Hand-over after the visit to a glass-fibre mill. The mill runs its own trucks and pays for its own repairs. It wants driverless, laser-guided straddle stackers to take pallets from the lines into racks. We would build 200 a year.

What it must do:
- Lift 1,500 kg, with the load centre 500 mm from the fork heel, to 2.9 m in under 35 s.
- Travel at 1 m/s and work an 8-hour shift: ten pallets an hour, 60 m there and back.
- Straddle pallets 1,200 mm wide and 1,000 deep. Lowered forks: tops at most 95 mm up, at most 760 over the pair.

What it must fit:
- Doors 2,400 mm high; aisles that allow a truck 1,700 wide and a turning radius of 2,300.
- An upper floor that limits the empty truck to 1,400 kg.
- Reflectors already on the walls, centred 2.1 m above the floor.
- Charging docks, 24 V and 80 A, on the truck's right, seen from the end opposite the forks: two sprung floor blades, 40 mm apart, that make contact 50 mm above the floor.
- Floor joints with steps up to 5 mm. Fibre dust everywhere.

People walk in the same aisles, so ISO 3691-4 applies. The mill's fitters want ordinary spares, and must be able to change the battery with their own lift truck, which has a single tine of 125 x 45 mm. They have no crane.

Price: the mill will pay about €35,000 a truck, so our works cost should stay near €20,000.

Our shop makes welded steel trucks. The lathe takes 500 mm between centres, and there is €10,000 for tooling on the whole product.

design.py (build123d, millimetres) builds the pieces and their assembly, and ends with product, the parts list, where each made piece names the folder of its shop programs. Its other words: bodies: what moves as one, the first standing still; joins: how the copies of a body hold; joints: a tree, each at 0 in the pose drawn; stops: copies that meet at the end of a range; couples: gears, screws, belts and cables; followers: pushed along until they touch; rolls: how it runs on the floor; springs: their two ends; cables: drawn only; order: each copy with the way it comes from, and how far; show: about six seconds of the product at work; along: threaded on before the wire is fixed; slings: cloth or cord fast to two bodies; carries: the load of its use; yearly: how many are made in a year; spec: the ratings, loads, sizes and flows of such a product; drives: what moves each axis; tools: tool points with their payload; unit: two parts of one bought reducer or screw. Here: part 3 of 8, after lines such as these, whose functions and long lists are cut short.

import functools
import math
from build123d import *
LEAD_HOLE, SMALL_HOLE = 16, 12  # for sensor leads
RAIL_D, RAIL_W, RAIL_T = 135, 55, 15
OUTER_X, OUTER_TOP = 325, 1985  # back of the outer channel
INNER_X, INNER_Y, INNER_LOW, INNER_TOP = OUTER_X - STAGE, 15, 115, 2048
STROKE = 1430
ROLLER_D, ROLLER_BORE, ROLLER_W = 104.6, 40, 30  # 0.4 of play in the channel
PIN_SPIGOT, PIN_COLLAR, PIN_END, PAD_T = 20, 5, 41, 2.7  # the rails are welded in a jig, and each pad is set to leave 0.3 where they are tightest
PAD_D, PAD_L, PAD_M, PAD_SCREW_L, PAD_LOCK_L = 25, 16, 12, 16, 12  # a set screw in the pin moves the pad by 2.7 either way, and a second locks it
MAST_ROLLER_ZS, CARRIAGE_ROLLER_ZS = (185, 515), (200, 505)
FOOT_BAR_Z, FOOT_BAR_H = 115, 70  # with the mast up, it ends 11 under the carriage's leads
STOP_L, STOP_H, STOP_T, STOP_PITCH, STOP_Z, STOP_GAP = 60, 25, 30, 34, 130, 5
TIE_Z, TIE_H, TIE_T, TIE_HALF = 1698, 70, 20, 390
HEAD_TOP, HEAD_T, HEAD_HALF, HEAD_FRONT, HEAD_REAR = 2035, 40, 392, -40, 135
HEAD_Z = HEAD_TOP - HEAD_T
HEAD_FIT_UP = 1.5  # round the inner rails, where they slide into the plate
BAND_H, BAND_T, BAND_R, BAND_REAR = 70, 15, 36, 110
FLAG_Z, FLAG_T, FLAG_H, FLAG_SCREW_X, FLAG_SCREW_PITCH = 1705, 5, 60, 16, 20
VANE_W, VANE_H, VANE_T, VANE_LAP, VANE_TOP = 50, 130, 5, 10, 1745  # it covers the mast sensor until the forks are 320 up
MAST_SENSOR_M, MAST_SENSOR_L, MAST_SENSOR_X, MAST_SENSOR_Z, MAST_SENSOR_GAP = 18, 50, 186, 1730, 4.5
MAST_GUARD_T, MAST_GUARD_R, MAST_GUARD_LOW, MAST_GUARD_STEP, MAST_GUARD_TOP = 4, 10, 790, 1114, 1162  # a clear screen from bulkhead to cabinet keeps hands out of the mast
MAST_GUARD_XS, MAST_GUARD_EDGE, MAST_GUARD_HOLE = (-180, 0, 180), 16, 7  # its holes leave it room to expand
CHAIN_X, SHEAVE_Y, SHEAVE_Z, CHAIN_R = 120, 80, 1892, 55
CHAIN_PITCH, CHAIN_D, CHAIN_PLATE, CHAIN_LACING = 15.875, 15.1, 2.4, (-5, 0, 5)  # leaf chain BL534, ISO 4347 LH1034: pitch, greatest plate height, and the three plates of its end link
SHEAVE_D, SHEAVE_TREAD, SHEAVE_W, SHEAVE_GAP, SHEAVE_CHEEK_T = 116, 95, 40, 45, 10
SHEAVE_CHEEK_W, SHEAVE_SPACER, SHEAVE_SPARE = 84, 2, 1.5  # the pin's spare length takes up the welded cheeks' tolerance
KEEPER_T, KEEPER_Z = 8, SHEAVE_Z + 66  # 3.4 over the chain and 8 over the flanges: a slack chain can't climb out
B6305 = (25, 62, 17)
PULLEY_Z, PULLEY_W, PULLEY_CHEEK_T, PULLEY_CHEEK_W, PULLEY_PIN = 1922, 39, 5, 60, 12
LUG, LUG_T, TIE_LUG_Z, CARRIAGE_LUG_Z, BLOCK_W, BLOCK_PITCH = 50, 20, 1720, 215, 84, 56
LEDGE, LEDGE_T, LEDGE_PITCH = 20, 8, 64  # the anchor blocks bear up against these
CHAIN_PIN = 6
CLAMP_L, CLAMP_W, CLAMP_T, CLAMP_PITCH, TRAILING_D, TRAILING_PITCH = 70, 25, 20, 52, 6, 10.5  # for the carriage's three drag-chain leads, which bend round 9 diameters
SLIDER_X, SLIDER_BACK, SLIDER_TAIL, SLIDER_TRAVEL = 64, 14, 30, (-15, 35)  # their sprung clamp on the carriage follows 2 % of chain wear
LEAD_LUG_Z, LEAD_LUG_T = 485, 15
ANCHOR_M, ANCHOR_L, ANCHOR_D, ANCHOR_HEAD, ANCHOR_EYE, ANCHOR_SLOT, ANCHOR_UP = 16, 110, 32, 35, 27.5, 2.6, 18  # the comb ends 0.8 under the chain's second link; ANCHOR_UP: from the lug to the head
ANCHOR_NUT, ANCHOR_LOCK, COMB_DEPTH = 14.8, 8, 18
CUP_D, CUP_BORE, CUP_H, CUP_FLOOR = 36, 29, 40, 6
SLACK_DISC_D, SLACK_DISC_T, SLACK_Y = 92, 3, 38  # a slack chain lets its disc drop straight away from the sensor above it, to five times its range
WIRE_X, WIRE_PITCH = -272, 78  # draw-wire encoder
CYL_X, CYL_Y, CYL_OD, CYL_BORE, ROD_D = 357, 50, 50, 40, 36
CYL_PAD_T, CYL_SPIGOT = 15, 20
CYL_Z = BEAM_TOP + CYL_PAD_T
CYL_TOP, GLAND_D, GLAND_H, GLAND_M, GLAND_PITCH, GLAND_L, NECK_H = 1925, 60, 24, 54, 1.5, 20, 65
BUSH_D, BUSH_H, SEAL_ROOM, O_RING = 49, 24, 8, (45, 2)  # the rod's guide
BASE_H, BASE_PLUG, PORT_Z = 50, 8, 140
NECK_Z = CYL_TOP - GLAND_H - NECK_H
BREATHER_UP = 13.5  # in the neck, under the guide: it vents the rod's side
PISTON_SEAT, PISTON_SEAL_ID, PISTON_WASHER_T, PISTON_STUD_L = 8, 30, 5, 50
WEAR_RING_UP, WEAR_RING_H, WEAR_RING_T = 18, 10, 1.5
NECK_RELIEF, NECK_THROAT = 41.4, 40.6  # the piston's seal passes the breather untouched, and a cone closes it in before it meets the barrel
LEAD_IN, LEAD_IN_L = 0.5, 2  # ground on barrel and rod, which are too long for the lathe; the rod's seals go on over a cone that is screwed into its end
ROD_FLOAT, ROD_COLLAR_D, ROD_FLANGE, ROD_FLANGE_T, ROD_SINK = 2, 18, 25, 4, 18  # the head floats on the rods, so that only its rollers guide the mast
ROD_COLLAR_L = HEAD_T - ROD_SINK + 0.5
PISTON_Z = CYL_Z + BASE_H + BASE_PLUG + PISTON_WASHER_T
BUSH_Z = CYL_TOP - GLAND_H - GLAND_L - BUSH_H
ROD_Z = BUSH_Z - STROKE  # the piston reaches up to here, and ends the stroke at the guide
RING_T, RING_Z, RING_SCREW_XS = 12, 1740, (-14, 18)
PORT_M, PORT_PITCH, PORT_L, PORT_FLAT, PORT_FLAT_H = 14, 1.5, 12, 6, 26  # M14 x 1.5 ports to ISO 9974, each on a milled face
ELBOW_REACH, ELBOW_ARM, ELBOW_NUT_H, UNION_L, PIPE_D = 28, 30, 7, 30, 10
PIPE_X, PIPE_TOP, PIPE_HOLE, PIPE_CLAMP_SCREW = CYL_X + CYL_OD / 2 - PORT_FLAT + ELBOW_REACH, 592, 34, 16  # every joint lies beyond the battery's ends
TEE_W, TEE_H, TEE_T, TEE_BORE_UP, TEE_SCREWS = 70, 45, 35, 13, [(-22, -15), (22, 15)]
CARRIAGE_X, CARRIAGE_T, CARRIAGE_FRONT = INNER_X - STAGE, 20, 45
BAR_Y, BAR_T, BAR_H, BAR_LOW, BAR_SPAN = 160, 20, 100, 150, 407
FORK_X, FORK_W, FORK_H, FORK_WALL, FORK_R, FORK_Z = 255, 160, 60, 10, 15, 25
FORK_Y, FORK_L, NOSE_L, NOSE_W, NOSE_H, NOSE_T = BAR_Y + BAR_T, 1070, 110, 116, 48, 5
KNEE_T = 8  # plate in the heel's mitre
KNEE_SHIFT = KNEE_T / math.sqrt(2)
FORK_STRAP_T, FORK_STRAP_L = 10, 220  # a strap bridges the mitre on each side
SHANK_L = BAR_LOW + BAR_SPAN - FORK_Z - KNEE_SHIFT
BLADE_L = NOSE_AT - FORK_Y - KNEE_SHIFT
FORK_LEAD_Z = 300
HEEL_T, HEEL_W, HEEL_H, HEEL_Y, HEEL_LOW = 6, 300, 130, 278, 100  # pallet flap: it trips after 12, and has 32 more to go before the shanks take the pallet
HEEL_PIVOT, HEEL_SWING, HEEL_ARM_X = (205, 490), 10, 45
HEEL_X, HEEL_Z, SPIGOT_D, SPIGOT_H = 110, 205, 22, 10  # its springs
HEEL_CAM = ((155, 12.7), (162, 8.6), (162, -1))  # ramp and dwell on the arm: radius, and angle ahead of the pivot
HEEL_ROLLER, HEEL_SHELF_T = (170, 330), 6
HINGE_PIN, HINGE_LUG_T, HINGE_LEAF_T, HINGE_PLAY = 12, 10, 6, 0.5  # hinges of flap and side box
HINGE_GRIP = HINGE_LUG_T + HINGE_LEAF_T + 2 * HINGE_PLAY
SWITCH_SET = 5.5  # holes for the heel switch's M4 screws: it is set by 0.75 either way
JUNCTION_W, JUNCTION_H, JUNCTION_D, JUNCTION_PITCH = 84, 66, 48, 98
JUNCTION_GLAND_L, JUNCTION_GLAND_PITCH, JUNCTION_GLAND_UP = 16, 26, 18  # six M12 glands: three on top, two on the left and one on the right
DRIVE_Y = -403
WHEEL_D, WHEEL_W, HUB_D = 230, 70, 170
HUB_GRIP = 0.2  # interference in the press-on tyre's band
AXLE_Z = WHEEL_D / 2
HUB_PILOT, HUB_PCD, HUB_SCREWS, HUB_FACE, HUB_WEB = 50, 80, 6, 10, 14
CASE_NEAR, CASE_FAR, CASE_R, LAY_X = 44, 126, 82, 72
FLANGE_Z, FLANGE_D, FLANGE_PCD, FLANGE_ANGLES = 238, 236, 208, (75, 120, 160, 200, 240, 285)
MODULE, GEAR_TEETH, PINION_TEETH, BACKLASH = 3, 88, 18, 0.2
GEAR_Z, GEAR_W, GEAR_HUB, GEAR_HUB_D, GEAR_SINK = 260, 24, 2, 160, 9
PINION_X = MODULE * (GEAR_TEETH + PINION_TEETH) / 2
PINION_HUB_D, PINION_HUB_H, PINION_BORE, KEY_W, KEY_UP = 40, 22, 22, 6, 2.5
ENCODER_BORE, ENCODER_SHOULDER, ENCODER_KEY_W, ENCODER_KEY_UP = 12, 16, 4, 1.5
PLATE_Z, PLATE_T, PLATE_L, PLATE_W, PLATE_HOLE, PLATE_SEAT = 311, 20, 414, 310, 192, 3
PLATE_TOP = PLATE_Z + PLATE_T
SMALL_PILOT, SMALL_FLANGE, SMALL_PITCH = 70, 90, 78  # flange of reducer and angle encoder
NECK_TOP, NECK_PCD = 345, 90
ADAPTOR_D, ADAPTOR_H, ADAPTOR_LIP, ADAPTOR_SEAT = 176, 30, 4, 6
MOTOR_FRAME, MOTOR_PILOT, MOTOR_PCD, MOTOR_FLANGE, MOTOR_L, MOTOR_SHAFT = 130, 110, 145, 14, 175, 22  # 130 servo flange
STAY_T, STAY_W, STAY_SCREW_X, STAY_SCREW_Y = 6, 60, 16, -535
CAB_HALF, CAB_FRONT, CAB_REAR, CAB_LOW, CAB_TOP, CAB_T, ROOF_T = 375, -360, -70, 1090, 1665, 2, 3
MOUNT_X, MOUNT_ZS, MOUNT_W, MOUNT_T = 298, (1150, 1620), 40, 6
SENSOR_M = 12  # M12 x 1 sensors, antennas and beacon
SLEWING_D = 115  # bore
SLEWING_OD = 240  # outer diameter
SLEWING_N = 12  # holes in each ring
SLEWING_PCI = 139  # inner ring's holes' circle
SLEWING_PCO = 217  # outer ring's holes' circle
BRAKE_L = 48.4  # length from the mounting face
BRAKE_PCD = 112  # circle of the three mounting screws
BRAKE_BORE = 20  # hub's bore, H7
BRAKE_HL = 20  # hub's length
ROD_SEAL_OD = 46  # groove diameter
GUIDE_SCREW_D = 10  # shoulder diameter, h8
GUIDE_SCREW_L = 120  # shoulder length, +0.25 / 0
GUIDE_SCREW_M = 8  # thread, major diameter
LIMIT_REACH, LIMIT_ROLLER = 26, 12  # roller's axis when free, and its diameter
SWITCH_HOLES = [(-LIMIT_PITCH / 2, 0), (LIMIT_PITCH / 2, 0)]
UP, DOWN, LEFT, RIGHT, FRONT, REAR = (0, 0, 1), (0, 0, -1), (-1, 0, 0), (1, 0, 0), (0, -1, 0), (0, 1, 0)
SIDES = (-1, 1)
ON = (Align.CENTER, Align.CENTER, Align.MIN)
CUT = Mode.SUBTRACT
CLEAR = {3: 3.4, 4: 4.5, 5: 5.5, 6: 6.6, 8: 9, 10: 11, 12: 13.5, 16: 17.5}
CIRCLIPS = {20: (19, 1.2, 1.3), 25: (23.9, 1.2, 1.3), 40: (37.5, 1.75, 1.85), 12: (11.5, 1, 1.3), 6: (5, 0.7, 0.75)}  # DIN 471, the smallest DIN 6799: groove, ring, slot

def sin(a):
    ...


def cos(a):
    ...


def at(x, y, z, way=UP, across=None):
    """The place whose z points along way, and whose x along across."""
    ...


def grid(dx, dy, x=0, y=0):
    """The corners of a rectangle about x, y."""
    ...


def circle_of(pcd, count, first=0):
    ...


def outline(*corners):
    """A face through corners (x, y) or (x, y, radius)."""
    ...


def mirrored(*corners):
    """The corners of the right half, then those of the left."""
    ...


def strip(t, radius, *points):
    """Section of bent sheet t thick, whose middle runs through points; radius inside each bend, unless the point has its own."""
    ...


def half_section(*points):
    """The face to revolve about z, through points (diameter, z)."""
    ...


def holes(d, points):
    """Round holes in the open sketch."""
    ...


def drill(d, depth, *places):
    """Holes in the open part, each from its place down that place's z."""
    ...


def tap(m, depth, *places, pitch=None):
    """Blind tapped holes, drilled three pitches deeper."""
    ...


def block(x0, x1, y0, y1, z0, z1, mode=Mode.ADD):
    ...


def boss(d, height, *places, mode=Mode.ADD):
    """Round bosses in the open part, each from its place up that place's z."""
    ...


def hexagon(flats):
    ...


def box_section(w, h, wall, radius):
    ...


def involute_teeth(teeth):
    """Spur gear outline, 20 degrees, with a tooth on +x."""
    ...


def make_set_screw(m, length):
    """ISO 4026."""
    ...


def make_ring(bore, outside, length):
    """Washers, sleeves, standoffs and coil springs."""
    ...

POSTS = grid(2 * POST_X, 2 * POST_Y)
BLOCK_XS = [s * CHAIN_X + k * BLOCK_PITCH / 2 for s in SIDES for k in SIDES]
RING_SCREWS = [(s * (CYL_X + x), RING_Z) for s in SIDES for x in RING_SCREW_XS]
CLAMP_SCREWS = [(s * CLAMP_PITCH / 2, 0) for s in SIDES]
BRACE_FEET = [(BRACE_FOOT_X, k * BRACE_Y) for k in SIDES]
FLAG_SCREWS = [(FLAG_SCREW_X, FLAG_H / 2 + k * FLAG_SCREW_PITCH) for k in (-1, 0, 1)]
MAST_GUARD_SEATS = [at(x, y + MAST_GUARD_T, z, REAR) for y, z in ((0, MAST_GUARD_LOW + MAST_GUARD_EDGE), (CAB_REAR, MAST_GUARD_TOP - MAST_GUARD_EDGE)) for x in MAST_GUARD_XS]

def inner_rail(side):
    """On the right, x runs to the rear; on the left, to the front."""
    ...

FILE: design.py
def make_right_inner_rail():
    with BuildPart() as rail:
        add(inner_rail(1))
        tap(4, 6.5, *[at(RAIL_D / 2, RAIL_W / 2 + x, FLAG_Z - INNER_LOW + z, RIGHT) for x, z in FLAG_SCREWS])
    return rail.part


def make_mast_tie():
    with BuildPart() as tie:
        with BuildSketch():
            Rectangle(2 * TIE_HALF, TIE_H, align=(Align.CENTER, Align.MIN))
        extrude(amount=TIE_T)
        drill(CLEAR[10], TIE_T, *[Pos(x, TIE_LUG_Z + LUG_T / 2 - TIE_Z, TIE_T) for x in BLOCK_XS])
        drill(17.5, 10.5, *[Pos(x, TIE_LUG_Z + LUG_T / 2 - TIE_Z, TIE_T) for x in BLOCK_XS])
        drill(CLEAR[6], TIE_T, *[Pos(x, z - TIE_Z, TIE_T) for x, z in RING_SCREWS])
        drill(11.5, 6.5, *[Pos(x, z - TIE_Z, TIE_T) for x, z in RING_SCREWS])
        tap(6, 12, *[at(x, TIE_H / 2, 0, DOWN) for x, _ in CLAMP_SCREWS])
        drill(MAST_SENSOR_M, TIE_T, Pos(MAST_SENSOR_X, MAST_SENSOR_Z - TIE_Z, TIE_T))
        tap(5, 14, *[at(WIRE_X + k * WIRE_PITCH / 2, TIE_H, TIE_T / 2, REAR) for k in SIDES])
    return tie.part


def make_anchor_lug():
    """About its hole; welded along the edge at -y."""
    with BuildPart() as lug:
        with BuildSketch():
            add(outline(*mirrored((LUG / 2, -LUG / 2), (LUG / 2, LUG / 2, 12))))
            holes(CLEAR[ANCHOR_M], [(0, 0)])
        extrude(amount=LUG_T)
    return lug.part


def make_anchor_block():
    """Screwed behind the tie once the inner mast is in; about its hole. The chain sensor stands in its nose."""
    with BuildPart() as lug:
        with BuildSketch():
            add(outline(*mirrored((BLOCK_W / 2, -LUG / 2), (BLOCK_W / 2, LUG / 2, 12), (14, SLACK_Y + 14, 10))))
            holes(CLEAR[ANCHOR_M], [(0, 0)])
            holes(SENSOR_M, [(0, SLACK_Y)])
        extrude(amount=LUG_T)
        tap(10, 24, *[at(k * BLOCK_PITCH / 2, -LUG / 2, LUG_T / 2, FRONT) for k in SIDES])
    return lug.part


def make_anchor_ledge():
    with BuildPart() as ledge:
        with BuildSketch():
            Rectangle(LEDGE, LEDGE, align=(Align.CENTER, Align.MIN))
        extrude(amount=LEDGE_T)
    return ledge.part


LEAD_NOTCH = (TRAILING_PITCH + TRAILING_D, TRAILING_D / 2 - 0.2)  # half its width, and its depth; two squeeze the leads by 0.4


def make_lead_clamp():
    """One half, behind y = 0."""
    with BuildPart() as clamp:
        extrude(outline(*mirrored((CLAMP_L / 2, CLAMP_W, 2), (CLAMP_L / 2, 0), (LEAD_NOTCH[0], 0), (*LEAD_NOTCH, 1))), CLAMP_T / 2, both=True)
        drill(CLEAR[6], CLAMP_W, *[at(x, 0, 0, FRONT) for x, _ in CLAMP_SCREWS])
    return clamp.part


def make_mast_guard():
    """Its foot lies behind the bulkhead, and its top steps forward to the cabinet's back."""
    t, top = MAST_GUARD_T, CAB_REAR + MAST_GUARD_T / 2
    with BuildPart() as guard:
        extrude(Plane.YZ * strip(t, MAST_GUARD_R, (t / 2, MAST_GUARD_LOW), (t / 2, MAST_GUARD_STEP), (top, MAST_GUARD_STEP), (top, MAST_GUARD_TOP)), INNER_X, both=True)
        drill(MAST_GUARD_HOLE, t, *MAST_GUARD_SEATS)
    return guard.part


def make_cylinder_pad():
    """About the cylinder's axis; the rail lies at -x."""
    with BuildPart() as pad:
        with BuildSketch():
            add(outline((OUTER_X - CYL_X, -32), (30, -32, 5), (30, 32, 5), (OUTER_X - CYL_X, 32)))
            holes(CYL_SPIGOT, [(0, 0)])
        extrude(amount=CYL_PAD_T)
        drill(6, 30, at(30, 0, CYL_PAD_T / 2, RIGHT))
    return pad.part


def make_cylinder_ring():
    """Steadies the barrel; it is screwed to the tie, and comes away with the cylinder. About the cylinder's axis."""
    rail, outer = OUTER_X - CYL_X, TIE_HALF - CYL_X
    with BuildPart() as ring:
        with BuildSketch():
            add(outline((rail, -CYL_Y), (outer, -CYL_Y), (outer, 40, 25), (rail, 40)))
            holes(CYL_OD + 0.5, [(0, 0)])
            Rectangle(40, 30, align=(Align.MAX, Align.CENTER), mode=CUT)
        extrude(amount=RING_T)
        tap(6, 14, *[at(x, -CYL_Y, RING_T / 2, FRONT) for x in RING_SCREW_XS])
    return ring.part


def make_cabinet_mount():
    """Along z, about its middle; the cabinet lies on its face at -y."""
    half = (MOUNT_ZS[1] - MOUNT_ZS[0]) / 2
    with BuildPart() as mount:
        extrude(box_section(MOUNT_W, -CAB_REAR, MOUNT_T, 1.5 * MOUNT_T), half + 25, both=True)
        drill(6, MOUNT_T, *[at(0, CAB_REAR / 2, k * half, FRONT) for k in SIDES])
    return mount.part


def make_foot_bar():
    with BuildPart() as bar:
        with BuildSketch():
            Rectangle(2 * (INNER_X - RAIL_W), FOOT_BAR_H, align=(Align.CENTER, Align.MIN))
        extrude(amount=RAIL_T)
    return bar.part


def make_head_plate():
    """A tongue fills each inner rail, and is welded to its web and both flanges: the load passes straight through to the rod."""
    side, front, web = HEAD_HALF - BAND_T, HEAD_FRONT + BAND_T, INNER_X - RAIL_T
    near, far, ahead, behind = INNER_X - RAIL_W - HEAD_FIT_UP, INNER_X + HEAD_FIT_UP, INNER_Y - HEAD_FIT_UP, INNER_Y + RAIL_T + HEAD_FIT_UP
    with BuildPart() as plate:
        with BuildSketch():
            add(outline(*mirrored((side, front, BAND_R + 2), (side, BAND_REAR), (far, BAND_REAR), (far, ahead, 2), (near, ahead, 2), (near, behind, 2), (web, behind), (web, HEAD_REAR))))
            holes(ROD_COLLAR_D + 2 * ROD_FLOAT, [(s * CYL_X, CYL_Y) for s in SIDES])
        extrude(amount=HEAD_T)
        drill(ROD_FLANGE + 2 * ROD_FLOAT, ROD_SINK, *[Pos(s * CYL_X, CYL_Y, HEAD_T) for s in SIDES])
        tap(5, 12, at(WIRE_X, -TIE_T / 2 - 5, 0, DOWN))
    return plate.part


def make_head_band():
    side, front = HEAD_HALF - BAND_T / 2, HEAD_FRONT + BAND_T / 2
    with BuildPart() as band:
        extrude(strip(BAND_T, BAND_R, (-side, BAND_REAR), (-side, front), (side, front), (side, BAND_REAR)), BAND_H)
    return band.part


def make_mast_flag():
    with BuildPart() as flag:
        with BuildSketch():
            RectangleRounded(RAIL_W - 6, FLAG_H, 4, align=(Align.CENTER, Align.MIN))
            holes(CLEAR[4], FLAG_SCREWS)
        extrude(amount=FLAG_T)
    return flag.part


def make_mast_vane():
    """On the right inner rail's front flange; it stands out from it, so that the sensor has nothing before it once the mast is up."""
    with BuildPart() as vane:
        with BuildSketch():
            RectangleRounded(VANE_W, VANE_H, 4, align=(Align.MAX, Align.MAX))
        extrude(amount=VANE_T)
    return vane.part


def make_carriage_stop():
    with BuildPart() as stop:
        block(-STOP_L / 2, STOP_L / 2, -STOP_H / 2, STOP_H / 2, 0, STOP_T)
        drill(CLEAR[8], STOP_T, *[Pos(k * STOP_PITCH / 2, 0, STOP_T) for k in SIDES])
    return stop.part


def make_roller_pin():
    """Welded by its collar on z = 0; the side pad slides in its end, and its screws are reached through the spigot."""
    groove, _, slot = CIRCLIPS[ROLLER_BORE]
    seat, d, spigot = PIN_COLLAR + ROLLER_W, ROLLER_BORE - 0.02, PIN_SPIGOT - 0.1
    with BuildPart() as pin:
        revolve(half_section((0, -14), (spigot - 2, -14), (spigot, -13), (spigot, 0), (56, 0), (56, PIN_COLLAR), (d, PIN_COLLAR), (d, seat), (groove, seat), (groove, seat + slot), (d, seat + slot),
                             (d, PIN_END - 0.5), (d - 1, PIN_END), (0, PIN_END)), Axis.Z)
        drill(PAD_D, PAD_L, Pos(0, 0, PIN_END))
        drill(PAD_M, PIN_END + 14, Pos(0, 0, PIN_END))
        drill(PAD_M + 1, 14, at(0, 0, -14, DOWN))
    return pin.part


def make_side_pad():
    d = PAD_D - 0.06
    with BuildPart() as pad:
        revolve(half_section((0, 0), (d - 1, 0), (d, 0.5), (d, PAD_L - 1), (d - 2, PAD_L), (0, PAD_L)), Axis.Z)
    return pad.part


def hanger(width, drop, nose, bore, t):
    """A cheek or lug about its pin, welded along its edge at +y."""
    with BuildPart() as cheek:
        with BuildSketch():
            add(outline(*mirrored((width / 2, -nose, min(nose, width / 2 - 1)), (width / 2, drop))))
            holes(bore, [(0, 0)])
        extrude(amount=t)
    return cheek.part


def make_sheave_cheek():
    return hanger(SHEAVE_CHEEK_W, HEAD_Z - SHEAVE_Z, 40, B6305[0], SHEAVE_CHEEK_T)


def make_chain_keeper():
    """Welded between the cheeks, whose gap it sets."""
    with BuildPart() as keeper:
        with BuildSketch():
            Rectangle(SHEAVE_GAP, SHEAVE_CHEEK_W)
        extrude(amount=KEEPER_T)
    return keeper.part


def make_pulley_cheek():
    return hanger(PULLEY_CHEEK_W, HEAD_Z - PULLEY_Z, 28, PULLEY_PIN, PULLEY_CHEEK_T)


def make_pulley_keeper():
    """Welded between the cheeks, whose gap it sets."""
    with BuildPart() as keeper:
        with BuildSketch():
            Rectangle(PULLEY_W + 1, PULLEY_CHEEK_W)
        extrude(amount=PULLEY_CHEEK_T)
    return keeper.part


def headed_pin(size, grip, play):
    """Head on z = 0, circlip groove under the grip."""
    groove, _, slot = CIRCLIPS[size]
    d, end = size - play, -grip - slot - 2.5
    with BuildPart() as pin:
        revolve(half_section((0, 3), (size + 5, 3), (size + 6, 2.5), (size + 6, 0), (d, 0), (d, -grip), (groove, -grip), (groove, -grip - slot), (d, -grip - slot), (d, end + 0.7), (d - 1.4, end), (0, end)), Axis.Z)
    return pin.part


def make_sheave_pin():
    return headed_pin(B6305[0], SHEAVE_GAP + 2 * SHEAVE_CHEEK_T + SHEAVE_SPARE, 0.02)


def make_pulley_pin():
    return headed_pin(PULLEY_PIN, PULLEY_W + 1 + 2 * PULLEY_CHEEK_T + SHEAVE_SPARE, 0.06)


def make_chain_pin():
    return headed_pin(CHAIN_PIN, ANCHOR_D + 0.1, 0.06)


def make_hinge_pin():
    return headed_pin(HINGE_PIN, HINGE_GRIP, 0.1)


def make_sheave():
    """For leaf chain BL534."""
    seat, width = B6305[1] - 0.02, B6305[2]
    with BuildPart() as sheave:
        revolve(half_section((seat, 0.5), (seat + 1, 0), (SHEAVE_D, 0), (SHEAVE_D, 6), (SHEAVE_TREAD, 6), (SHEAVE_TREAD, SHEAVE_W - 6), (SHEAVE_D, SHEAVE_W - 6), (SHEAVE_D, SHEAVE_W), (seat + 1, SHEAVE_W), (seat, SHEAVE_W - 0.5),
                             (seat, SHEAVE_W - width), (seat - 7, SHEAVE_W - width), (seat - 7, width), (seat, width)), Axis.Z)
    return sheave.part


def make_sheave_spacer():
    return make_ring(B6305[0] + 0.5, 34, SHEAVE_SPACER)


def make_cable_pulley():
    """A groove for each lead."""
    tread, half = 2 * CHAIN_R - TRAILING_D - 1, (TRAILING_D + 1) / 2
    middles = [PULLEY_W / 2 + k * TRAILING_PITCH for k in (-1, 0, 1)]
    grooves = [corner for z in middles for corner in ((SHEAVE_D, z - half), (tread, z - half), (tread, z + half), (SHEAVE_D, z + half))]
    with BuildPart() as pulley:
        revolve(half_section((PULLEY_PIN, 0), (SHEAVE_D, 0), *grooves, (SHEAVE_D, PULLEY_W), (PULLEY_PIN, PULLEY_W)), Axis.Z)
    return pulley.part

def anchor_blank():
    with BuildPart() as blank:
        revolve(half_section((0, -ANCHOR_L), (ANCHOR_M - 3, -ANCHOR_L), (ANCHOR_M, 1.5 - ANCHOR_L), (ANCHOR_M, -5), (13, -5), (13, 0), (ANCHOR_D, 0), (ANCHOR_D, ANCHOR_HEAD - 2), (ANCHOR_D - 4, ANCHOR_HEAD), (0, ANCHOR_HEAD)), Axis.Z)
    return blank.part


def make_chain_anchor():
    """A comb for leaf chain BL534 above z = 0, threaded shank below; the pin lies along x, and works in six shear planes."""
    with BuildPart() as anchor:
        add(anchor_blank())
        for x in CHAIN_LACING:
            block(x - ANCHOR_SLOT / 2, x + ANCHOR_SLOT / 2, -ANCHOR_D, ANCHOR_D, ANCHOR_HEAD - COMB_DEPTH, ANCHOR_HEAD, CUT)
        drill(CHAIN_PIN, ANCHOR_D, at(ANCHOR_D / 2, 0, ANCHOR_EYE, RIGHT))
    return anchor.part


def make_slack_cup():
    """Its rim bears up against the anchor block while the chain is taut."""
    with BuildPart() as cup:
        revolve(half_section((ANCHOR_M + 0.5, 0), (CUP_D, 0), (CUP_D, CUP_H), (CUP_BORE + 1, CUP_H), (CUP_BORE, CUP_H - 0.5), (CUP_BORE, CUP_FLOOR), (ANCHOR_M + 0.5, CUP_FLOOR)), Axis.Z)
    return cup.part


def make_slack_disc():
    """The chain sensor's target, clamped between cup and nut."""
    return make_ring(ANCHOR_M + 0.5, SLACK_DISC_D, SLACK_DISC_T)


def make_slack_spring():
    return make_ring(21.5, 26.5, CUP_H - CUP_FLOOR)


def make_chain_end():
    """The leaf chain's last link, about the anchor's pin: three plates on the next pin."""
    with BuildPart() as link:
        boss(CHAIN_PIN, 18, at(-9, 0, CHAIN_PITCH, RIGHT))
        for x in CHAIN_LACING:
            with BuildSketch(Plane.YZ.offset(x)):
                with Locations((0, CHAIN_PITCH / 2)):
                    SlotCenterToCenter(CHAIN_PITCH, CHAIN_D, rotation=90)
                holes(CHAIN_PIN, [(0, 0)])
            extrude(amount=CHAIN_PLATE / 2, both=True)
    return link.part


def make_wire_encoder():
    with BuildPart() as encoder:
        block(-WIRE_PITCH / 2 - 7, WIRE_PITCH / 2 + 7, -10, 8, 0, 4)
        block(-31, 31, -46, 8, 0, 88)
        fillet(encoder.edges().filter_by(Axis.Y).group_by(Axis.Z)[-1], 8)
        boss(54, 10, at(0, -46, 46, FRONT))
        boss(12, 14, Pos(0, -5, 88))
        drill(CLEAR[5], 4, *[Pos(k * WIRE_PITCH / 2, 0, 4) for k in SIDES])
    return encoder.part


def make_wire_end():
    """The draw wire's threaded end."""
    with BuildPart() as end:
        extrude(hexagon(8), 12)
        boss(5, 8, Pos(0, 0, -8))
    return end.part


# ---- Lift cylinders


def make_cylinder_base():
    """Stands on z = 0; the port faces -y."""
    top, spigot, plug, z = BASE_H + BASE_PLUG, CYL_SPIGOT - 0.1, CYL_BORE - 0.2, PORT_Z - CYL_Z
    with BuildPart() as base:
        revolve(half_section((0, -14), (spigot - 2, -14), (spigot, -13), (spigot, 0), (CYL_OD, 0), (CYL_OD, BASE_H), (plug, BASE_H), (plug, top - 1), (plug - 2, top), (22, top), (22, top - 14), (8, top - 14), (8, 14), (0, 14)), Axis.Z)
        block(-CYL_OD, CYL_OD, -CYL_OD, PORT_FLAT - CYL_OD / 2, z - PORT_FLAT_H / 2, z + PORT_FLAT_H / 2, CUT)
        tap(PORT_M, PORT_L + 2, at(0, PORT_FLAT - CYL_OD / 2, z, FRONT), pitch=PORT_PITCH)
    return base.part


def make_barrel():
    """Cylinder tube that is sold honed to H8, with a lead-in for the piston's seal."""
    top = NECK_Z + 6 - CYL_Z - BASE_H
    with BuildPart() as barrel:
        revolve(half_section((CYL_BORE, 0), (CYL_OD, 0), (CYL_OD, top), (CYL_BORE + 2 * LEAD_IN, top), (CYL_BORE, top - LEAD_IN_L)), Axis.Z)
    return barrel.part


def make_cylinder_neck():
    with BuildPart() as neck:
        revolve(half_section((CYL_OD + 0.2, 0), (GLAND_D, 0), (GLAND_D, NECK_H), (GLAND_M, NECK_H), (GLAND_M, NECK_H - GLAND_L - 1), (GLAND_M + 0.5, NECK_H - GLAND_L - 1), (GLAND_M + 0.5, NECK_H - GLAND_L - 5),
                             (BUSH_D + 0.5, NECK_H - GLAND_L - 5), (BUSH_D, NECK_H - GLAND_L - 6), (BUSH_D, BUSH_Z - NECK_Z), (NECK_RELIEF, BUSH_Z - NECK_Z), (NECK_RELIEF, BREATHER_UP - 4), (NECK_THROAT, 6), (CYL_OD + 0.2, 6)), Axis.Z)
        drill(6, GLAND_D / 2, at(0, GLAND_D / 2, BREATHER_UP, REAR))
    return neck.part


def make_breather():
    """A flush plug with a porous core."""
    with BuildPart() as plug:
        add(make_set_screw(6, 6))
        drill(2, 6, Pos(0, 0, 0))
    return plug.part


def make_gland():
    """Flange on z = 0. It backs the rod seal, and has the wiper's seat and two holes for a pin spanner."""
    bore = ROD_D + 0.1
    with BuildPart() as gland:
        revolve(half_section((bore, -GLAND_L), (GLAND_M - 2, -GLAND_L), (GLAND_M, 1 - GLAND_L), (GLAND_M, -4), (GLAND_M - 2.4, -4), (GLAND_M - 2.4, 0), (GLAND_D, 0), (GLAND_D, GLAND_H - 1), (GLAND_D - 2, GLAND_H),
                             (ROD_D + 8, GLAND_H), (ROD_D + 8, GLAND_H - 5), (bore, GLAND_H - 5)), Axis.Z)
        drill(4, 5, *[Pos(k * 25.5, 0, GLAND_H) for k in SIDES])
    return gland.part


def make_rod_guide():
    """The rod seal lies in its top, the O-ring round its middle."""
    d, bore, groove, floor = BUSH_D - 0.06, ROD_D + 0.1, BUSH_D - 1.6 * O_RING[1], BUSH_H - SEAL_ROOM
    with BuildPart() as guide:
        revolve(half_section((bore + 0.4, 0), (d - 0.6, 0), (d, 0.8), (d, 7), (groove, 7), (groove, 9.5), (d, 9.5), (d, BUSH_H), (ROD_SEAL_OD + 0.6, BUSH_H), (ROD_SEAL_OD, BUSH_H - 0.8), (ROD_SEAL_OD, floor), (bore, floor), (bore, 0.2)), Axis.Z)
    return guide.part


def make_wiper():
    with BuildPart() as wiper:
        revolve(half_section((ROD_D + 2, 0), (ROD_D + 8, 0), (ROD_D + 8, 5), (ROD_D + 3, 5), (ROD_D + 1, 7), (ROD_D, 7), (ROD_D, 4)), Axis.Z)
    return wiper.part


def make_piston():
    """Its seal sits on the step at its foot, its wear ring in the groove; both threads are blind, so that no oil gets past. Its top ends the stroke."""
    top, d = ROD_Z - PISTON_Z, CYL_BORE - 0.5
    groove, high = CYL_BORE - 2 * WEAR_RING_T, WEAR_RING_UP + WEAR_RING_H
    with BuildPart() as piston:
        revolve(half_section((0, 0), (PISTON_SEAL_ID - 1, 0), (PISTON_SEAL_ID, 1), (PISTON_SEAL_ID, PISTON_SEAT), (d, PISTON_SEAT), (d, WEAR_RING_UP), (groove, WEAR_RING_UP), (groove, high), (d, high),
                             (d, top - 0.3), (d - 0.6, top), (0, top)), Axis.Z)
        tap(12, 26, Pos(0, 0, top))
        tap(12, 22, at(0, 0, 0, DOWN))
    return piston.part


def make_wear_ring():
    """Split, and sprung into its groove."""
    with BuildPart() as ring:
        add(make_ring(CYL_BORE - 2 * WEAR_RING_T, CYL_BORE - 0.06, WEAR_RING_H - 0.3))
        block(0, CYL_BORE, -1, 1, 0, WEAR_RING_H, CUT)
    return ring.part


def make_piston_washer():
    return make_ring(12.5, CYL_BORE - 3, PISTON_WASHER_T)


def make_piston_rod():
    """Hard-chromed bar, with a lead-in for the rod seal and the wiper."""
    top = HEAD_Z - ROD_Z
    with BuildPart() as rod:
        revolve(half_section((0, 0), (ROD_D, 0), (ROD_D, top - LEAD_IN_L), (ROD_D - 2 * LEAD_IN, top), (0, top)), Axis.Z)
        tap(12, 26, Pos(0, 0, top), at(0, 0, 0, DOWN))
    return rod.part


def make_rod_collar():
    """Screwed onto the rod's end; its flange keeps the head plate without gripping it."""
    top = ROD_COLLAR_L + ROD_FLANGE_T
    with BuildPart() as collar:
        revolve(half_section((12.5, 0), (ROD_COLLAR_D, 0), (ROD_COLLAR_D, ROD_COLLAR_L), (ROD_FLANGE, ROD_COLLAR_L), (ROD_FLANGE, top), (12.5, top)), Axis.Z)
    return collar.part


def make_burst_valve():
    """Adjustable elbow with a hose-burst valve in its stem, which points down z into the port. It is turned to its pipe, and then its nut is locked."""
    neck = ELBOW_NUT_H + 3
    with BuildPart() as elbow:
        boss(PORT_M, PORT_L + neck, Pos(0, 0, -PORT_L))
        block(-9, 9, -8, 8, neck, ELBOW_REACH + 9)
        boss(14, ELBOW_ARM, at(0, 0, ELBOW_REACH, RIGHT))
        extrude(at(ELBOW_ARM, 0, ELBOW_REACH, LEFT) * hexagon(19), 15)
        drill(6, ELBOW_REACH + PORT_L, Pos(0, 0, ELBOW_REACH))
        drill(7, ELBOW_ARM + 4, at(ELBOW_ARM, 0, ELBOW_REACH, RIGHT))
    return elbow.part


TEE_PORTS = [at(s * TEE_W / 2, 0, TEE_BORE_UP, (s, 0, 0)) for s in SIDES] + [Pos(0, 0, TEE_T)]


def make_tee_block():
    """Back on z = 0; a port at each end for the cylinders, and one in front for the pack."""
    with BuildPart() as tee:
        block(-TEE_W / 2, TEE_W / 2, -TEE_H / 2, TEE_H / 2, 0, TEE_T)
        drill(8, TEE_W, TEE_PORTS[0])
        drill(8, TEE_T - TEE_BORE_UP, TEE_PORTS[2])
        tap(PORT_M, PORT_L + 2, *TEE_PORTS, pitch=PORT_PITCH)
        drill(CLEAR[6], TEE_T, *[Pos(x, y, TEE_T) for x, y in TEE_SCREWS])
        drill(11, 6.5, *[Pos(x, y, TEE_T) for x, y in TEE_SCREWS])
    return tee.part


def make_hose_union():
    with BuildPart() as union:
        boss(PORT_M, PORT_L, Pos(0, 0, -PORT_L))
        extrude(hexagon(19), 10)
        boss(18, UNION_L, Pos(0, 0, 0))
        drill(6, UNION_L + PORT_L, Pos(0, 0, UNION_L))
    return union.part


def make_pipe_clamp():
    """Lies on z = 0; the pipe runs along x."""
    with BuildPart() as clamp:
        block(-15, 15, -11, PIPE_CLAMP_SCREW + 8, 0, 2 * TEE_BORE_UP)
        drill(PIPE_D, 30, at(15, 0, TEE_BORE_UP, RIGHT))
        drill(CLEAR[6], 2 * TEE_BORE_UP, Pos(0, PIPE_CLAMP_SCREW, 2 * TEE_BORE_UP))
        drill(11, 6.5, Pos(0, PIPE_CLAMP_SCREW, 2 * TEE_BORE_UP))
    return clamp.part


# ---- Carriage and forks


def make_carriage_plate():
    """About the rollers' line."""
    line = INNER_Y + RAIL_D / 2
    top = HEAD_Z - STROKE - STOP_GAP
    with BuildPart() as plate:
        with BuildSketch():
            add(outline((CARRIAGE_FRONT - line, BAR_LOW, 15), (BAR_Y - line, BAR_LOW), (BAR_Y - line, top), (CARRIAGE_FRONT - line, top, 15)))
            holes(PIN_SPIGOT, [(0, z) for z in CARRIAGE_ROLLER_ZS])
        extrude(amount=CARRIAGE_T)
    return plate.part


def fork_bar():
    with BuildPart() as bar:
        with BuildSketch():
            RectangleRounded(2 * FORK_X + FORK_W + 20, BAR_H, 8)
        extrude(amount=BAR_T)
    return bar.part


SLIDER_Z = LEAD_LUG_Z - GUIDE_SCREW_L - SLIDER_TRAVEL[0] + CLAMP_T / 2


def make_upper_fork_bar():
    """The tab under it stops the lead slider."""
    stop = SLIDER_Z + CLAMP_T / 2 + SLIDER_TRAVEL[1] - (BAR_LOW + BAR_SPAN - BAR_H / 2)
    with BuildPart() as bar:
        add(fork_bar())
        extrude(outline(*mirrored((SLIDER_TAIL / 2, 0), (SLIDER_TAIL / 2, stop, 3))), BAR_T)
    return bar.part


def make_lower_fork_bar():
    with BuildPart() as bar:
        add(fork_bar())
        tap(5, 11, *[Pos(s * JUNCTION_PITCH / 2, 0, BAR_T) for s in SIDES])
    return bar.part


def fork_tube(length):
    """Along z from the heel's outer corner, where it is mitred; the long face lies at -y."""
    with BuildPart() as tube:
        extrude(box_section(FORK_W, FORK_H, FORK_WALL, FORK_R), length)
        split(bisect_by=Plane((0, 0, FORK_H / 2), z_dir=(0, -1, 1)))
    return tube.part


def make_fork_shank():
    with BuildPart() as shank:
        add(fork_tube(SHANK_L))
        drill(SMALL_HOLE, FORK_W, at(FORK_W / 2, 0, FORK_LEAD_Z - FORK_Z - KNEE_SHIFT, RIGHT))
    return shank.part


def make_fork_blade():
    return fork_tube(BLADE_L)


def make_fork_knee():
    """Between the two mitres: it keeps the wide walls from folding in. The sensor's lead passes through it."""
    with BuildPart() as knee:
        with BuildSketch():
            RectangleRounded(FORK_W, FORK_H / sin(45), FORK_R)
            holes(24, [(0, 0)])
        extrude(amount=KNEE_T / 2, both=True)
    return knee.part


def make_fork_strap():
    """From the heel's outer corner; its ends taper, and their welds are ground."""
    taper = FORK_STRAP_L - FORK_H
    with BuildPart() as strap:
        extrude(outline((0, 0, 6), (taper, 0, 60), (FORK_STRAP_L, 20, 6), (FORK_STRAP_L, FORK_H - 20, 6), (taper, FORK_H, 60), (FORK_H, FORK_H, 8),
                        (FORK_H, taper, 60), (FORK_H - 20, FORK_STRAP_L, 6), (20, FORK_STRAP_L, 6), (0, taper, 60)), FORK_STRAP_T)
    return strap.part


def make_shank_cap():
    with BuildPart() as cap:
        with BuildSketch():
            RectangleRounded(FORK_W - 4, FORK_H - 4, FORK_R - 2)
        extrude(amount=NOSE_T)
    return cap.part


def make_fork_nose():
    root, tip, end = (FORK_W - NOSE_T) / 2 - 1, (NOSE_W - NOSE_T) / 2, NOSE_L - NOSE_T / 2
    with BuildPart() as nose:
        extrude(strip(NOSE_T, 8, (-root, 0.6), (-tip, end), (tip, end), (root, 0.6)), NOSE_H - NOSE_T)
        drill(SENSOR_M, NOSE_T, at(0, NOSE_L, (NOSE_H - NOSE_T) / 2, REAR))
    return nose.part


def make_fork_tip_plate():
    with BuildPart() as plate:
        extrude(outline(*mirrored((FORK_W / 2 - 2, 0), (NOSE_W / 2 - 1.5, NOSE_L - 1, 12))), NOSE_T)
    return plate.part


def make_heel_plate():
    with BuildPart() as plate:
        with BuildSketch():
            RectangleRounded(HEEL_W, HEEL_H, 12, align=(Align.CENTER, Align.MIN))
        extrude(amount=HEEL_T)
    return plate.part


def make_heel_arm():
    """About its pin; x is the truck's y. Its toe rests on the upper fork bar, its knee meets the lower one, and its cam works the switch."""
    bar, back, top, knee = FORK_Y - HEEL_PIVOT[0], HEEL_Y - HEEL_PIVOT[0], HEEL_LOW + HEEL_H - HEEL_PIVOT[1], -275
    cam = [(-r * sin(a), -r * cos(a)) for r, a in HEEL_CAM]
    with BuildPart() as arm:
        with BuildSketch():
            add(outline((bar, 55), (bar, 40), (-14, 10, 10), (-14, -45, 20), *cam, (24, -170, 6), ((bar - knee * sin(HEEL_SWING)) / cos(HEEL_SWING), knee), (back - 15, top - 80, 10), (back, top - 80), (back, top - 5), (20, 0, 40), (-5, 55, 8)))
            holes(HINGE_PIN, [(0, 0)])
        extrude(amount=HINGE_LEAF_T / 2, both=True)
    return arm.part


def make_heel_lug():
    return hanger(40, HEEL_PIVOT[0] - FORK_Y, 14, HINGE_PIN, HINGE_LUG_T)


def make_spring_spigot():
    with BuildPart() as spigot:
        Cylinder(SPIGOT_D / 2, SPIGOT_H, align=ON)
    return spigot.part


def make_heel_spring():
    return make_ring(SPIGOT_D + 0.8, SPIGOT_D + 4, HEEL_Y - FORK_Y)


def make_heel_shelf():
    """Stands on the lower fork bar; about the holes of the heel switch."""
    with BuildPart() as shelf:
        with BuildSketch():
            add(outline(*mirrored((BAR_T / 2, BAR_LOW + BAR_H + LIMIT_REACH - HEEL_ROLLER[1]), (19, -15, 10), (19, 10, 4))))
            holes(SWITCH_SET, SWITCH_HOLES)
        extrude(amount=HEEL_SHELF_T)
    return shelf.part


def make_lead_lug():
    return hanger(30, BAR_Y - SHEAVE_Y - CHAIN_R, 14, GUIDE_SCREW_M, LEAD_LUG_T)


def make_lead_slider():
    """The rear half of the leads' clamp on the carriage. It rides on two pins in the leads' plane."""
    near, far, tail = SLIDER_X - SLIDER_BACK, SLIDER_X + SLIDER_BACK, BAR_Y + BAR_T - SHEAVE_Y - CHAIN_R - 5
    with BuildPart() as slider:
        with BuildSketch():
            add(outline(*mirrored((SLIDER_TAIL / 2, tail, 3), (SLIDER_TAIL / 2, SLIDER_BACK, 1), (far, SLIDER_BACK, 8), (far, -SLIDER_BACK, 8), (near, -SLIDER_BACK, 8), (near - 6, 0, 6), (LEAD_NOTCH[0], 0), (*LEAD_NOTCH, 1))))
            holes(GUIDE_SCREW_D + 0.5, [(s * SLIDER_X, 0) for s in SIDES])
        extrude(amount=CLAMP_T / 2, both=True)
        drill(CLEAR[6], SLIDER_BACK, *[at(x, 0, 0, FRONT) for x, _ in CLAMP_SCREWS])
    return slider.part


def make_lead_spring():
    return make_ring(11.2, 13.6, LEAD_LUG_Z - SLIDER_Z - CLAMP_T / 2)


JUNCTION_GLANDS = [at(x, y, BAR_Y - SHEAVE_Y - CHAIN_R, way) for x, y, way in (
    *[(k * JUNCTION_GLAND_PITCH, JUNCTION_H / 2, REAR) for k in (-1, 0, 1)], *[(s * JUNCTION_W / 2, -JUNCTION_GLAND_UP, (s, 0, 0)) for s in SIDES], (-JUNCTION_W / 2, JUNCTION_GLAND_UP, LEFT))]


def make_junction_box():
    with BuildPart() as box:
        block(-JUNCTION_W / 2, JUNCTION_W / 2, -JUNCTION_H / 2, JUNCTION_H / 2, 0, JUNCTION_D)
        fillet(box.edges().filter_by(Axis.Z), 6)
        block(-JUNCTION_PITCH / 2 - 7, JUNCTION_PITCH / 2 + 7, -10, 10, 0, 3)
        drill(CLEAR[5], 3, *[Pos(s * JUNCTION_PITCH / 2, 0, 3) for s in SIDES])
        for gland in JUNCTION_GLANDS:
            extrude(gland * hexagon(15), 5)
        boss(14, JUNCTION_GLAND_L, *JUNCTION_GLANDS)
    return box.part


# ---- Drive unit. The gearbox is drawn about the steering axis, from the floor.

FLANGE_SCREWS = [(FLANGE_PCD / 2 * cos(a), FLANGE_PCD / 2 * sin(a)) for a in FLANGE_ANGLES]
NECK_SCREWS = circle_of(NECK_PCD, 4)
MOTOR_SCREWS = circle_of(MOTOR_PCD, 4, 45)
BRAKE_SCREWS = circle_of(BRAKE_PCD, 3, 90)
SMALL_SCREWS = grid(SMALL_PITCH, SMALL_PITCH)


def make_drive_plate():
    """The slewing bearing's seat lies in its underside."""
    with BuildPart() as plate:
        with BuildSketch():
            RectangleRounded(PLATE_L, PLATE_W, 30)
            holes(PLATE_HOLE, [(0, 0)])
            holes(SMALL_PILOT, [(s * PINION_X, 0) for s in SIDES])
            holes(CLEAR[12], POSTS)
            holes(8, circle_of(SLEWING_PCO, SLEWING_N))
            holes(6, [(s * PINION_X + x, y) for s in SIDES for x, y in SMALL_SCREWS])
            holes(6, [(s * STAY_SCREW_X, STAY_SCREW_Y - DRIVE_Y) for s in SIDES] + BRACE_FEET)
        extrude(amount=PLATE_T)
        drill(SLEWING_OD + 0.1, PLATE_SEAT, at(0, 0, 0, DOWN))
    return plate.part


def gear_blank():
    tip, top = MODULE * (GEAR_TEETH + 2), GEAR_W + GEAR_HUB
    with BuildPart() as blank:
        revolve(half_section((SLEWING_D, 1), (SLEWING_D + 2, 0), (tip, 0), (tip, GEAR_W), (GEAR_HUB_D, GEAR_W), (GEAR_HUB_D, top), (SLEWING_D, top)), Axis.Z)
    return blank.part


def make_ring_gear():
    top = GEAR_W + GEAR_HUB
    with BuildPart() as gear:
        add(gear_blank())
        extrude(involute_teeth(GEAR_TEETH), top, mode=Mode.INTERSECT)
        drill(CLEAR[8], top, *[at(x, y, 0, DOWN) for x, y in circle_of(SLEWING_PCI, SLEWING_N)])
        drill(15, GEAR_SINK, *[at(x, y, 0, DOWN) for x, y in circle_of(SLEWING_PCI, SLEWING_N)])
        drill(10, GEAR_W, *[at(x, y, 0, DOWN) for x, y in FLANGE_SCREWS])
    return gear.part


def pinion_blank(bore):
    tip, top = MODULE * (PINION_TEETH + 2), GEAR_W + PINION_HUB_H
    with BuildPart() as blank:
        revolve(half_section((bore, 0), (tip, 0), (tip, GEAR_W), (PINION_HUB_D, GEAR_W), (PINION_HUB_D, top - 1), (PINION_HUB_D - 2, top), (bore, top)), Axis.Z)
    return blank.part


def keyed_pinion(bore, key_w, key_up):
    top = GEAR_W + PINION_HUB_H
    with BuildPart() as pinion:
        add(pinion_blank(bore))
        extrude(involute_teeth(PINION_TEETH), top, mode=Mode.INTERSECT)
        drill(6, PINION_HUB_D / 2, at(PINION_HUB_D / 2, 0, GEAR_W + PINION_HUB_H / 2, RIGHT))  # the set screw takes up the key's play
        block(0, bore / 2 + key_up + 0.3, -key_w / 2, key_w / 2, 0, top, CUT)  # keyway to DIN 6885
    return pinion.part


def make_steering_pinion():
    return keyed_pinion(PINION_BORE, KEY_W, KEY_UP)


def make_encoder_pinion():
    return keyed_pinion(ENCODER_BORE, ENCODER_KEY_W, ENCODER_KEY_UP)


def make_end_washer(m, d, t):
    return make_ring(CLEAR[m], d, t)


def make_gearbox_case():
    side = outline((-CASE_R, AXLE_Z - CASE_R, CASE_R - 1), (CASE_R, AXLE_Z - CASE_R, CASE_R - 1), (CASE_R, AXLE_Z + 30, 150), (68, GEAR_Z), (-68, GEAR_Z), (-CASE_R, AXLE_Z + 30, 150))
    with BuildPart() as case:
        extrude(Plane.YZ.offset(CASE_NEAR) * side, CASE_FAR - CASE_NEAR)
        chamfer([e for e in case.edges().group_by(Axis.X)[-1] if e.center().Z < GEAR_Z - 1], 8)
        boss(FLANGE_D, GEAR_Z - FLANGE_Z, Pos(0, 0, FLANGE_Z))
        revolve(half_section((0, GEAR_Z), (SLEWING_D - 0.04, GEAR_Z), (SLEWING_D - 0.04, NECK_TOP - 1), (SLEWING_D - 2, NECK_TOP), (0, NECK_TOP)), Axis.Z)
        boss(96, CASE_NEAR - 26, at(26, 0, AXLE_Z, RIGHT))  # holds the taper roller bearings and the lip seal
        boss(HUB_PILOT + 0.1, 90, at(26, 0, AXLE_Z, RIGHT), mode=CUT)
        boss(146, 56, at(52, 0, AXLE_Z, RIGHT), mode=CUT)  # oil bath
        boss(30.1, 90, Pos(LAY_X, 0, GEAR_Z - 94), mode=CUT)
        boss(92, 14, Pos(LAY_X, 0, FLANGE_Z + 4), mode=CUT)
        boss(58, 14, Pos(0, 0, FLANGE_Z + 4), mode=CUT)
        drill(44.1, NECK_TOP - FLANGE_Z - 4, Pos(0, 0, NECK_TOP))
        drill(CLEAR[10], GEAR_Z - FLANGE_Z, *[Pos(x, y, GEAR_Z) for x, y in FLANGE_SCREWS])
        drill(8, 18, *[Pos(x, y, NECK_TOP) for x, y in NECK_SCREWS])
    return case.part


def make_gearbox_output():
    """Along z from the wheel's middle, with its crown wheel."""
    with BuildPart() as shaft:
        revolve(half_section((0, 0), (HUB_PILOT - 2, 0), (HUB_PILOT - 0.04, 1), (HUB_PILOT - 0.04, HUB_FACE), (102, HUB_FACE), (102, 25.5), (HUB_PILOT, 25.5), (HUB_PILOT, 92), (108, 92), (108, LAY_X + 11.5), (140, LAY_X + 15.5),
                             (140, 107.8), (HUB_PILOT, 107.8), (HUB_PILOT, 115.8), (0, 115.8)), Axis.Z)
        drill(10, 15.5, *[Pos(x, y, 25.5) for x, y in circle_of(HUB_PCD, HUB_SCREWS)])
    return shaft.part


def make_gearbox_layshaft():
    with BuildPart() as shaft:
        revolve(half_section((0, AXLE_Z + 54), (21.6, AXLE_Z + 54), (30, AXLE_Z + 71), (30, FLANGE_Z + 4.1), (88, FLANGE_Z + 4.1), (88, GEAR_Z - 4.1), (0, GEAR_Z - 4.1)), Axis.Z)
    return shaft.part


def make_gearbox_input():
    with BuildPart() as shaft:
        revolve(half_section((0, FLANGE_Z + 4.1), (55, FLANGE_Z + 4.1), (55, GEAR_Z - 4.1), (44, GEAR_Z - 4.1), (44, NECK_TOP + 8), (0, NECK_TOP + 8)), Axis.Z)
        drill(MOTOR_SHAFT, 42, Pos(0, 0, NECK_TOP + 8))
        block(-KEY_W / 2, KEY_W / 2, 0, MOTOR_SHAFT / 2 + KEY_UP + 0.3, NECK_TOP - 34, NECK_TOP + 8, CUT)
    return shaft.part


def make_wheel_hub():
    """About the wheel's middle; the gearbox lies at +z."""
    w, web = WHEEL_W / 2, HUB_FACE - HUB_WEB
    with BuildPart() as hub:
        revolve(half_section((HUB_PILOT, web), (HUB_D - 30, web), (HUB_D - 26, -w), (HUB_D - 2, -w), (HUB_D + HUB_GRIP, 2 - w), (HUB_D + HUB_GRIP, w), (HUB_D - 26, w), (HUB_D - 30, HUB_FACE), (HUB_PILOT + 2, HUB_FACE), (HUB_PILOT, HUB_FACE - 1)), Axis.Z)
        drill(CLEAR[10], HUB_WEB, *[Pos(x, y, HUB_FACE) for x, y in circle_of(HUB_PCD, HUB_SCREWS)])
    return hub.part


def make_drive_tyre():
    w = WHEEL_W / 2
    with BuildPart() as tyre:
        revolve(half_section((HUB_D, -w), (WHEEL_D, -w, 7), (WHEEL_D, w, 7), (HUB_D, w)), Axis.Z)
    return tyre.part


def make_motor_adaptor():
    floor = ADAPTOR_H - ADAPTOR_SEAT
    with BuildPart() as adaptor:
        revolve(half_section((48, ADAPTOR_LIP), (SLEWING_D, ADAPTOR_LIP), (SLEWING_D, 0.5), (SLEWING_D + 1, 0), (ADAPTOR_D - 2, 0), (ADAPTOR_D, 1), (ADAPTOR_D, ADAPTOR_H), (MOTOR_PILOT + 1, ADAPTOR_H), (MOTOR_PILOT, ADAPTOR_H - 0.5),
                             (MOTOR_PILOT, floor), (48, floor)), Axis.Z)
        drill(CLEAR[8], floor, *[Pos(x, y, floor) for x, y in NECK_SCREWS])
        drill(15, 9, *[Pos(x, y, floor) for x, y in NECK_SCREWS])
        drill(8, ADAPTOR_H, *[Pos(x, y, ADAPTOR_H) for x, y in MOTOR_SCREWS])
    return adaptor.part


def make_traction_stator():
    """Flange on z = 0; the terminal box lies at +y."""
    half = MOTOR_FRAME / 2
    with BuildPart() as stator:
        with BuildSketch():
            RectangleRounded(MOTOR_FRAME, MOTOR_FRAME, 12)
            holes(CLEAR[8], MOTOR_SCREWS)
        extrude(amount=MOTOR_FLANGE)
        with BuildSketch():
            Rectangle(MOTOR_FRAME, MOTOR_FRAME)
            holes(30, grid(MOTOR_FRAME - 19, MOTOR_FRAME - 19))
            Circle(half + 6, mode=Mode.INTERSECT)
        extrude(amount=MOTOR_L - 14)
        boss(MOTOR_FRAME, 14, Pos(0, 0, MOTOR_L - 14))
        drill(CLEAR[8], MOTOR_FLANGE, *[Pos(x, y, MOTOR_FLANGE) for x, y in MOTOR_SCREWS])
        drill(20, 14, *[Pos(x, y, MOTOR_L) for x, y in MOTOR_SCREWS])
        boss(MOTOR_PILOT - 0.04, 5, Pos(0, 0, -5))
        block(-28, 28, half - 5, half + 30, 80, 140)
        boss(72, MOTOR_L - 40, Pos(0, 0, 20), mode=CUT)  # air gap
        drill(25.1, MOTOR_L + 5, Pos(0, 0, MOTOR_L))
        drill(6, 13, *[Pos(x, y, MOTOR_L) for x, y in BRAKE_SCREWS])
    return stator.part


def make_traction_rotor():
    top = MOTOR_L + BRAKE_L
    with BuildPart() as rotor:
        revolve(half_section((0, -57), (MOTOR_SHAFT - 2, -57), (MOTOR_SHAFT - 0.01, -56), (MOTOR_SHAFT - 0.01, -6), (25, -6), (25, 20.1), (40, 20.1), (40, 30), (70, 30), (70, MOTOR_L - 30), (40, MOTOR_L - 30), (40, MOTOR_L - 20.1),
                             (25, MOTOR_L - 20.1), (25, MOTOR_L), (BRAKE_BORE, MOTOR_L), (BRAKE_BORE, top), (12, top), (12, top + 48), (0, top + 48)), Axis.Z)
        block(-KEY_W / 2, KEY_W / 2, 0, MOTOR_SHAFT / 2 + KEY_UP, -54, -20)  # keys, supplied fitted
        block(-KEY_W / 2, KEY_W / 2, 0, BRAKE_BORE / 2 + KEY_UP, MOTOR_L, MOTOR_L + BRAKE_HL)
    return rotor.part


def make_traction_encoder():
    """Its spring plate lies on the brake."""
    with BuildPart() as encoder:
        with BuildSketch():
            Circle(34)
            with PolarLocations(BRAKE_PCD / 4 + 4, 3, 90):
                RectangleRounded(BRAKE_PCD / 2 + 8, 18, 6)
            holes(CLEAR[6], BRAKE_SCREWS)
        extrude(amount=2)
        revolve(half_section((0, 0), (58, 0), (58, 38, 4), (0, 38)), Axis.Z)
        revolve(half_section((0, 0), (20.1, 0), (20.1, 14), (46, 14), (46, 18), (20.1, 18), (20.1, 38), (0, 38)), Axis.Z, mode=CUT)
    return encoder.part


def make_traction_encoder_disc():
    with BuildPart() as disc:
        revolve(half_section((12, 0), (20, 0), (20, 14.1), (44, 14.1), (44, 17.9), (20, 17.9), (20, 48), (12, 48)), Axis.Z)
        drill(4, 10, at(10, 0, 43, RIGHT))
    return disc.part

def small_flange(d, height, bore):
    """Square flange on z = 0 with its pilot, and a round case with a room for what turns."""
    with BuildPart() as case:
        with BuildSketch():
            RectangleRounded(SMALL_FLANGE + 4, SMALL_FLANGE + 4, 8)
            holes(CLEAR[6], SMALL_SCREWS)
        extrude(amount=10)
        boss(SMALL_PILOT - 0.04, 4, Pos(0, 0, -4))
        boss(d, height, Pos(0, 0, 0))
        boss(bore + 0.1, 40, Pos(0, 0, -4), mode=CUT)
        boss(d - 18, 20, Pos(0, 0, 30), mode=CUT)
    return case.part


SHAFT_END = GEAR_Z + 2 - PLATE_TOP
SHAFT_SHOULDER, SHAFT_CENTRE = SHAFT_END - 1 + GEAR_W + PINION_HUB_H, at(0, 0, SHAFT_END, DOWN)  # both shafts end in a tapped centre to DIN 332


def make_steering_reducer():
    with BuildPart() as case:
        add(small_flange(84, 100, 30))
        block(-31, 31, -31, 31, 100, 120)
        drill(14.1, 75, Pos(0, 0, 120))
    return case.part
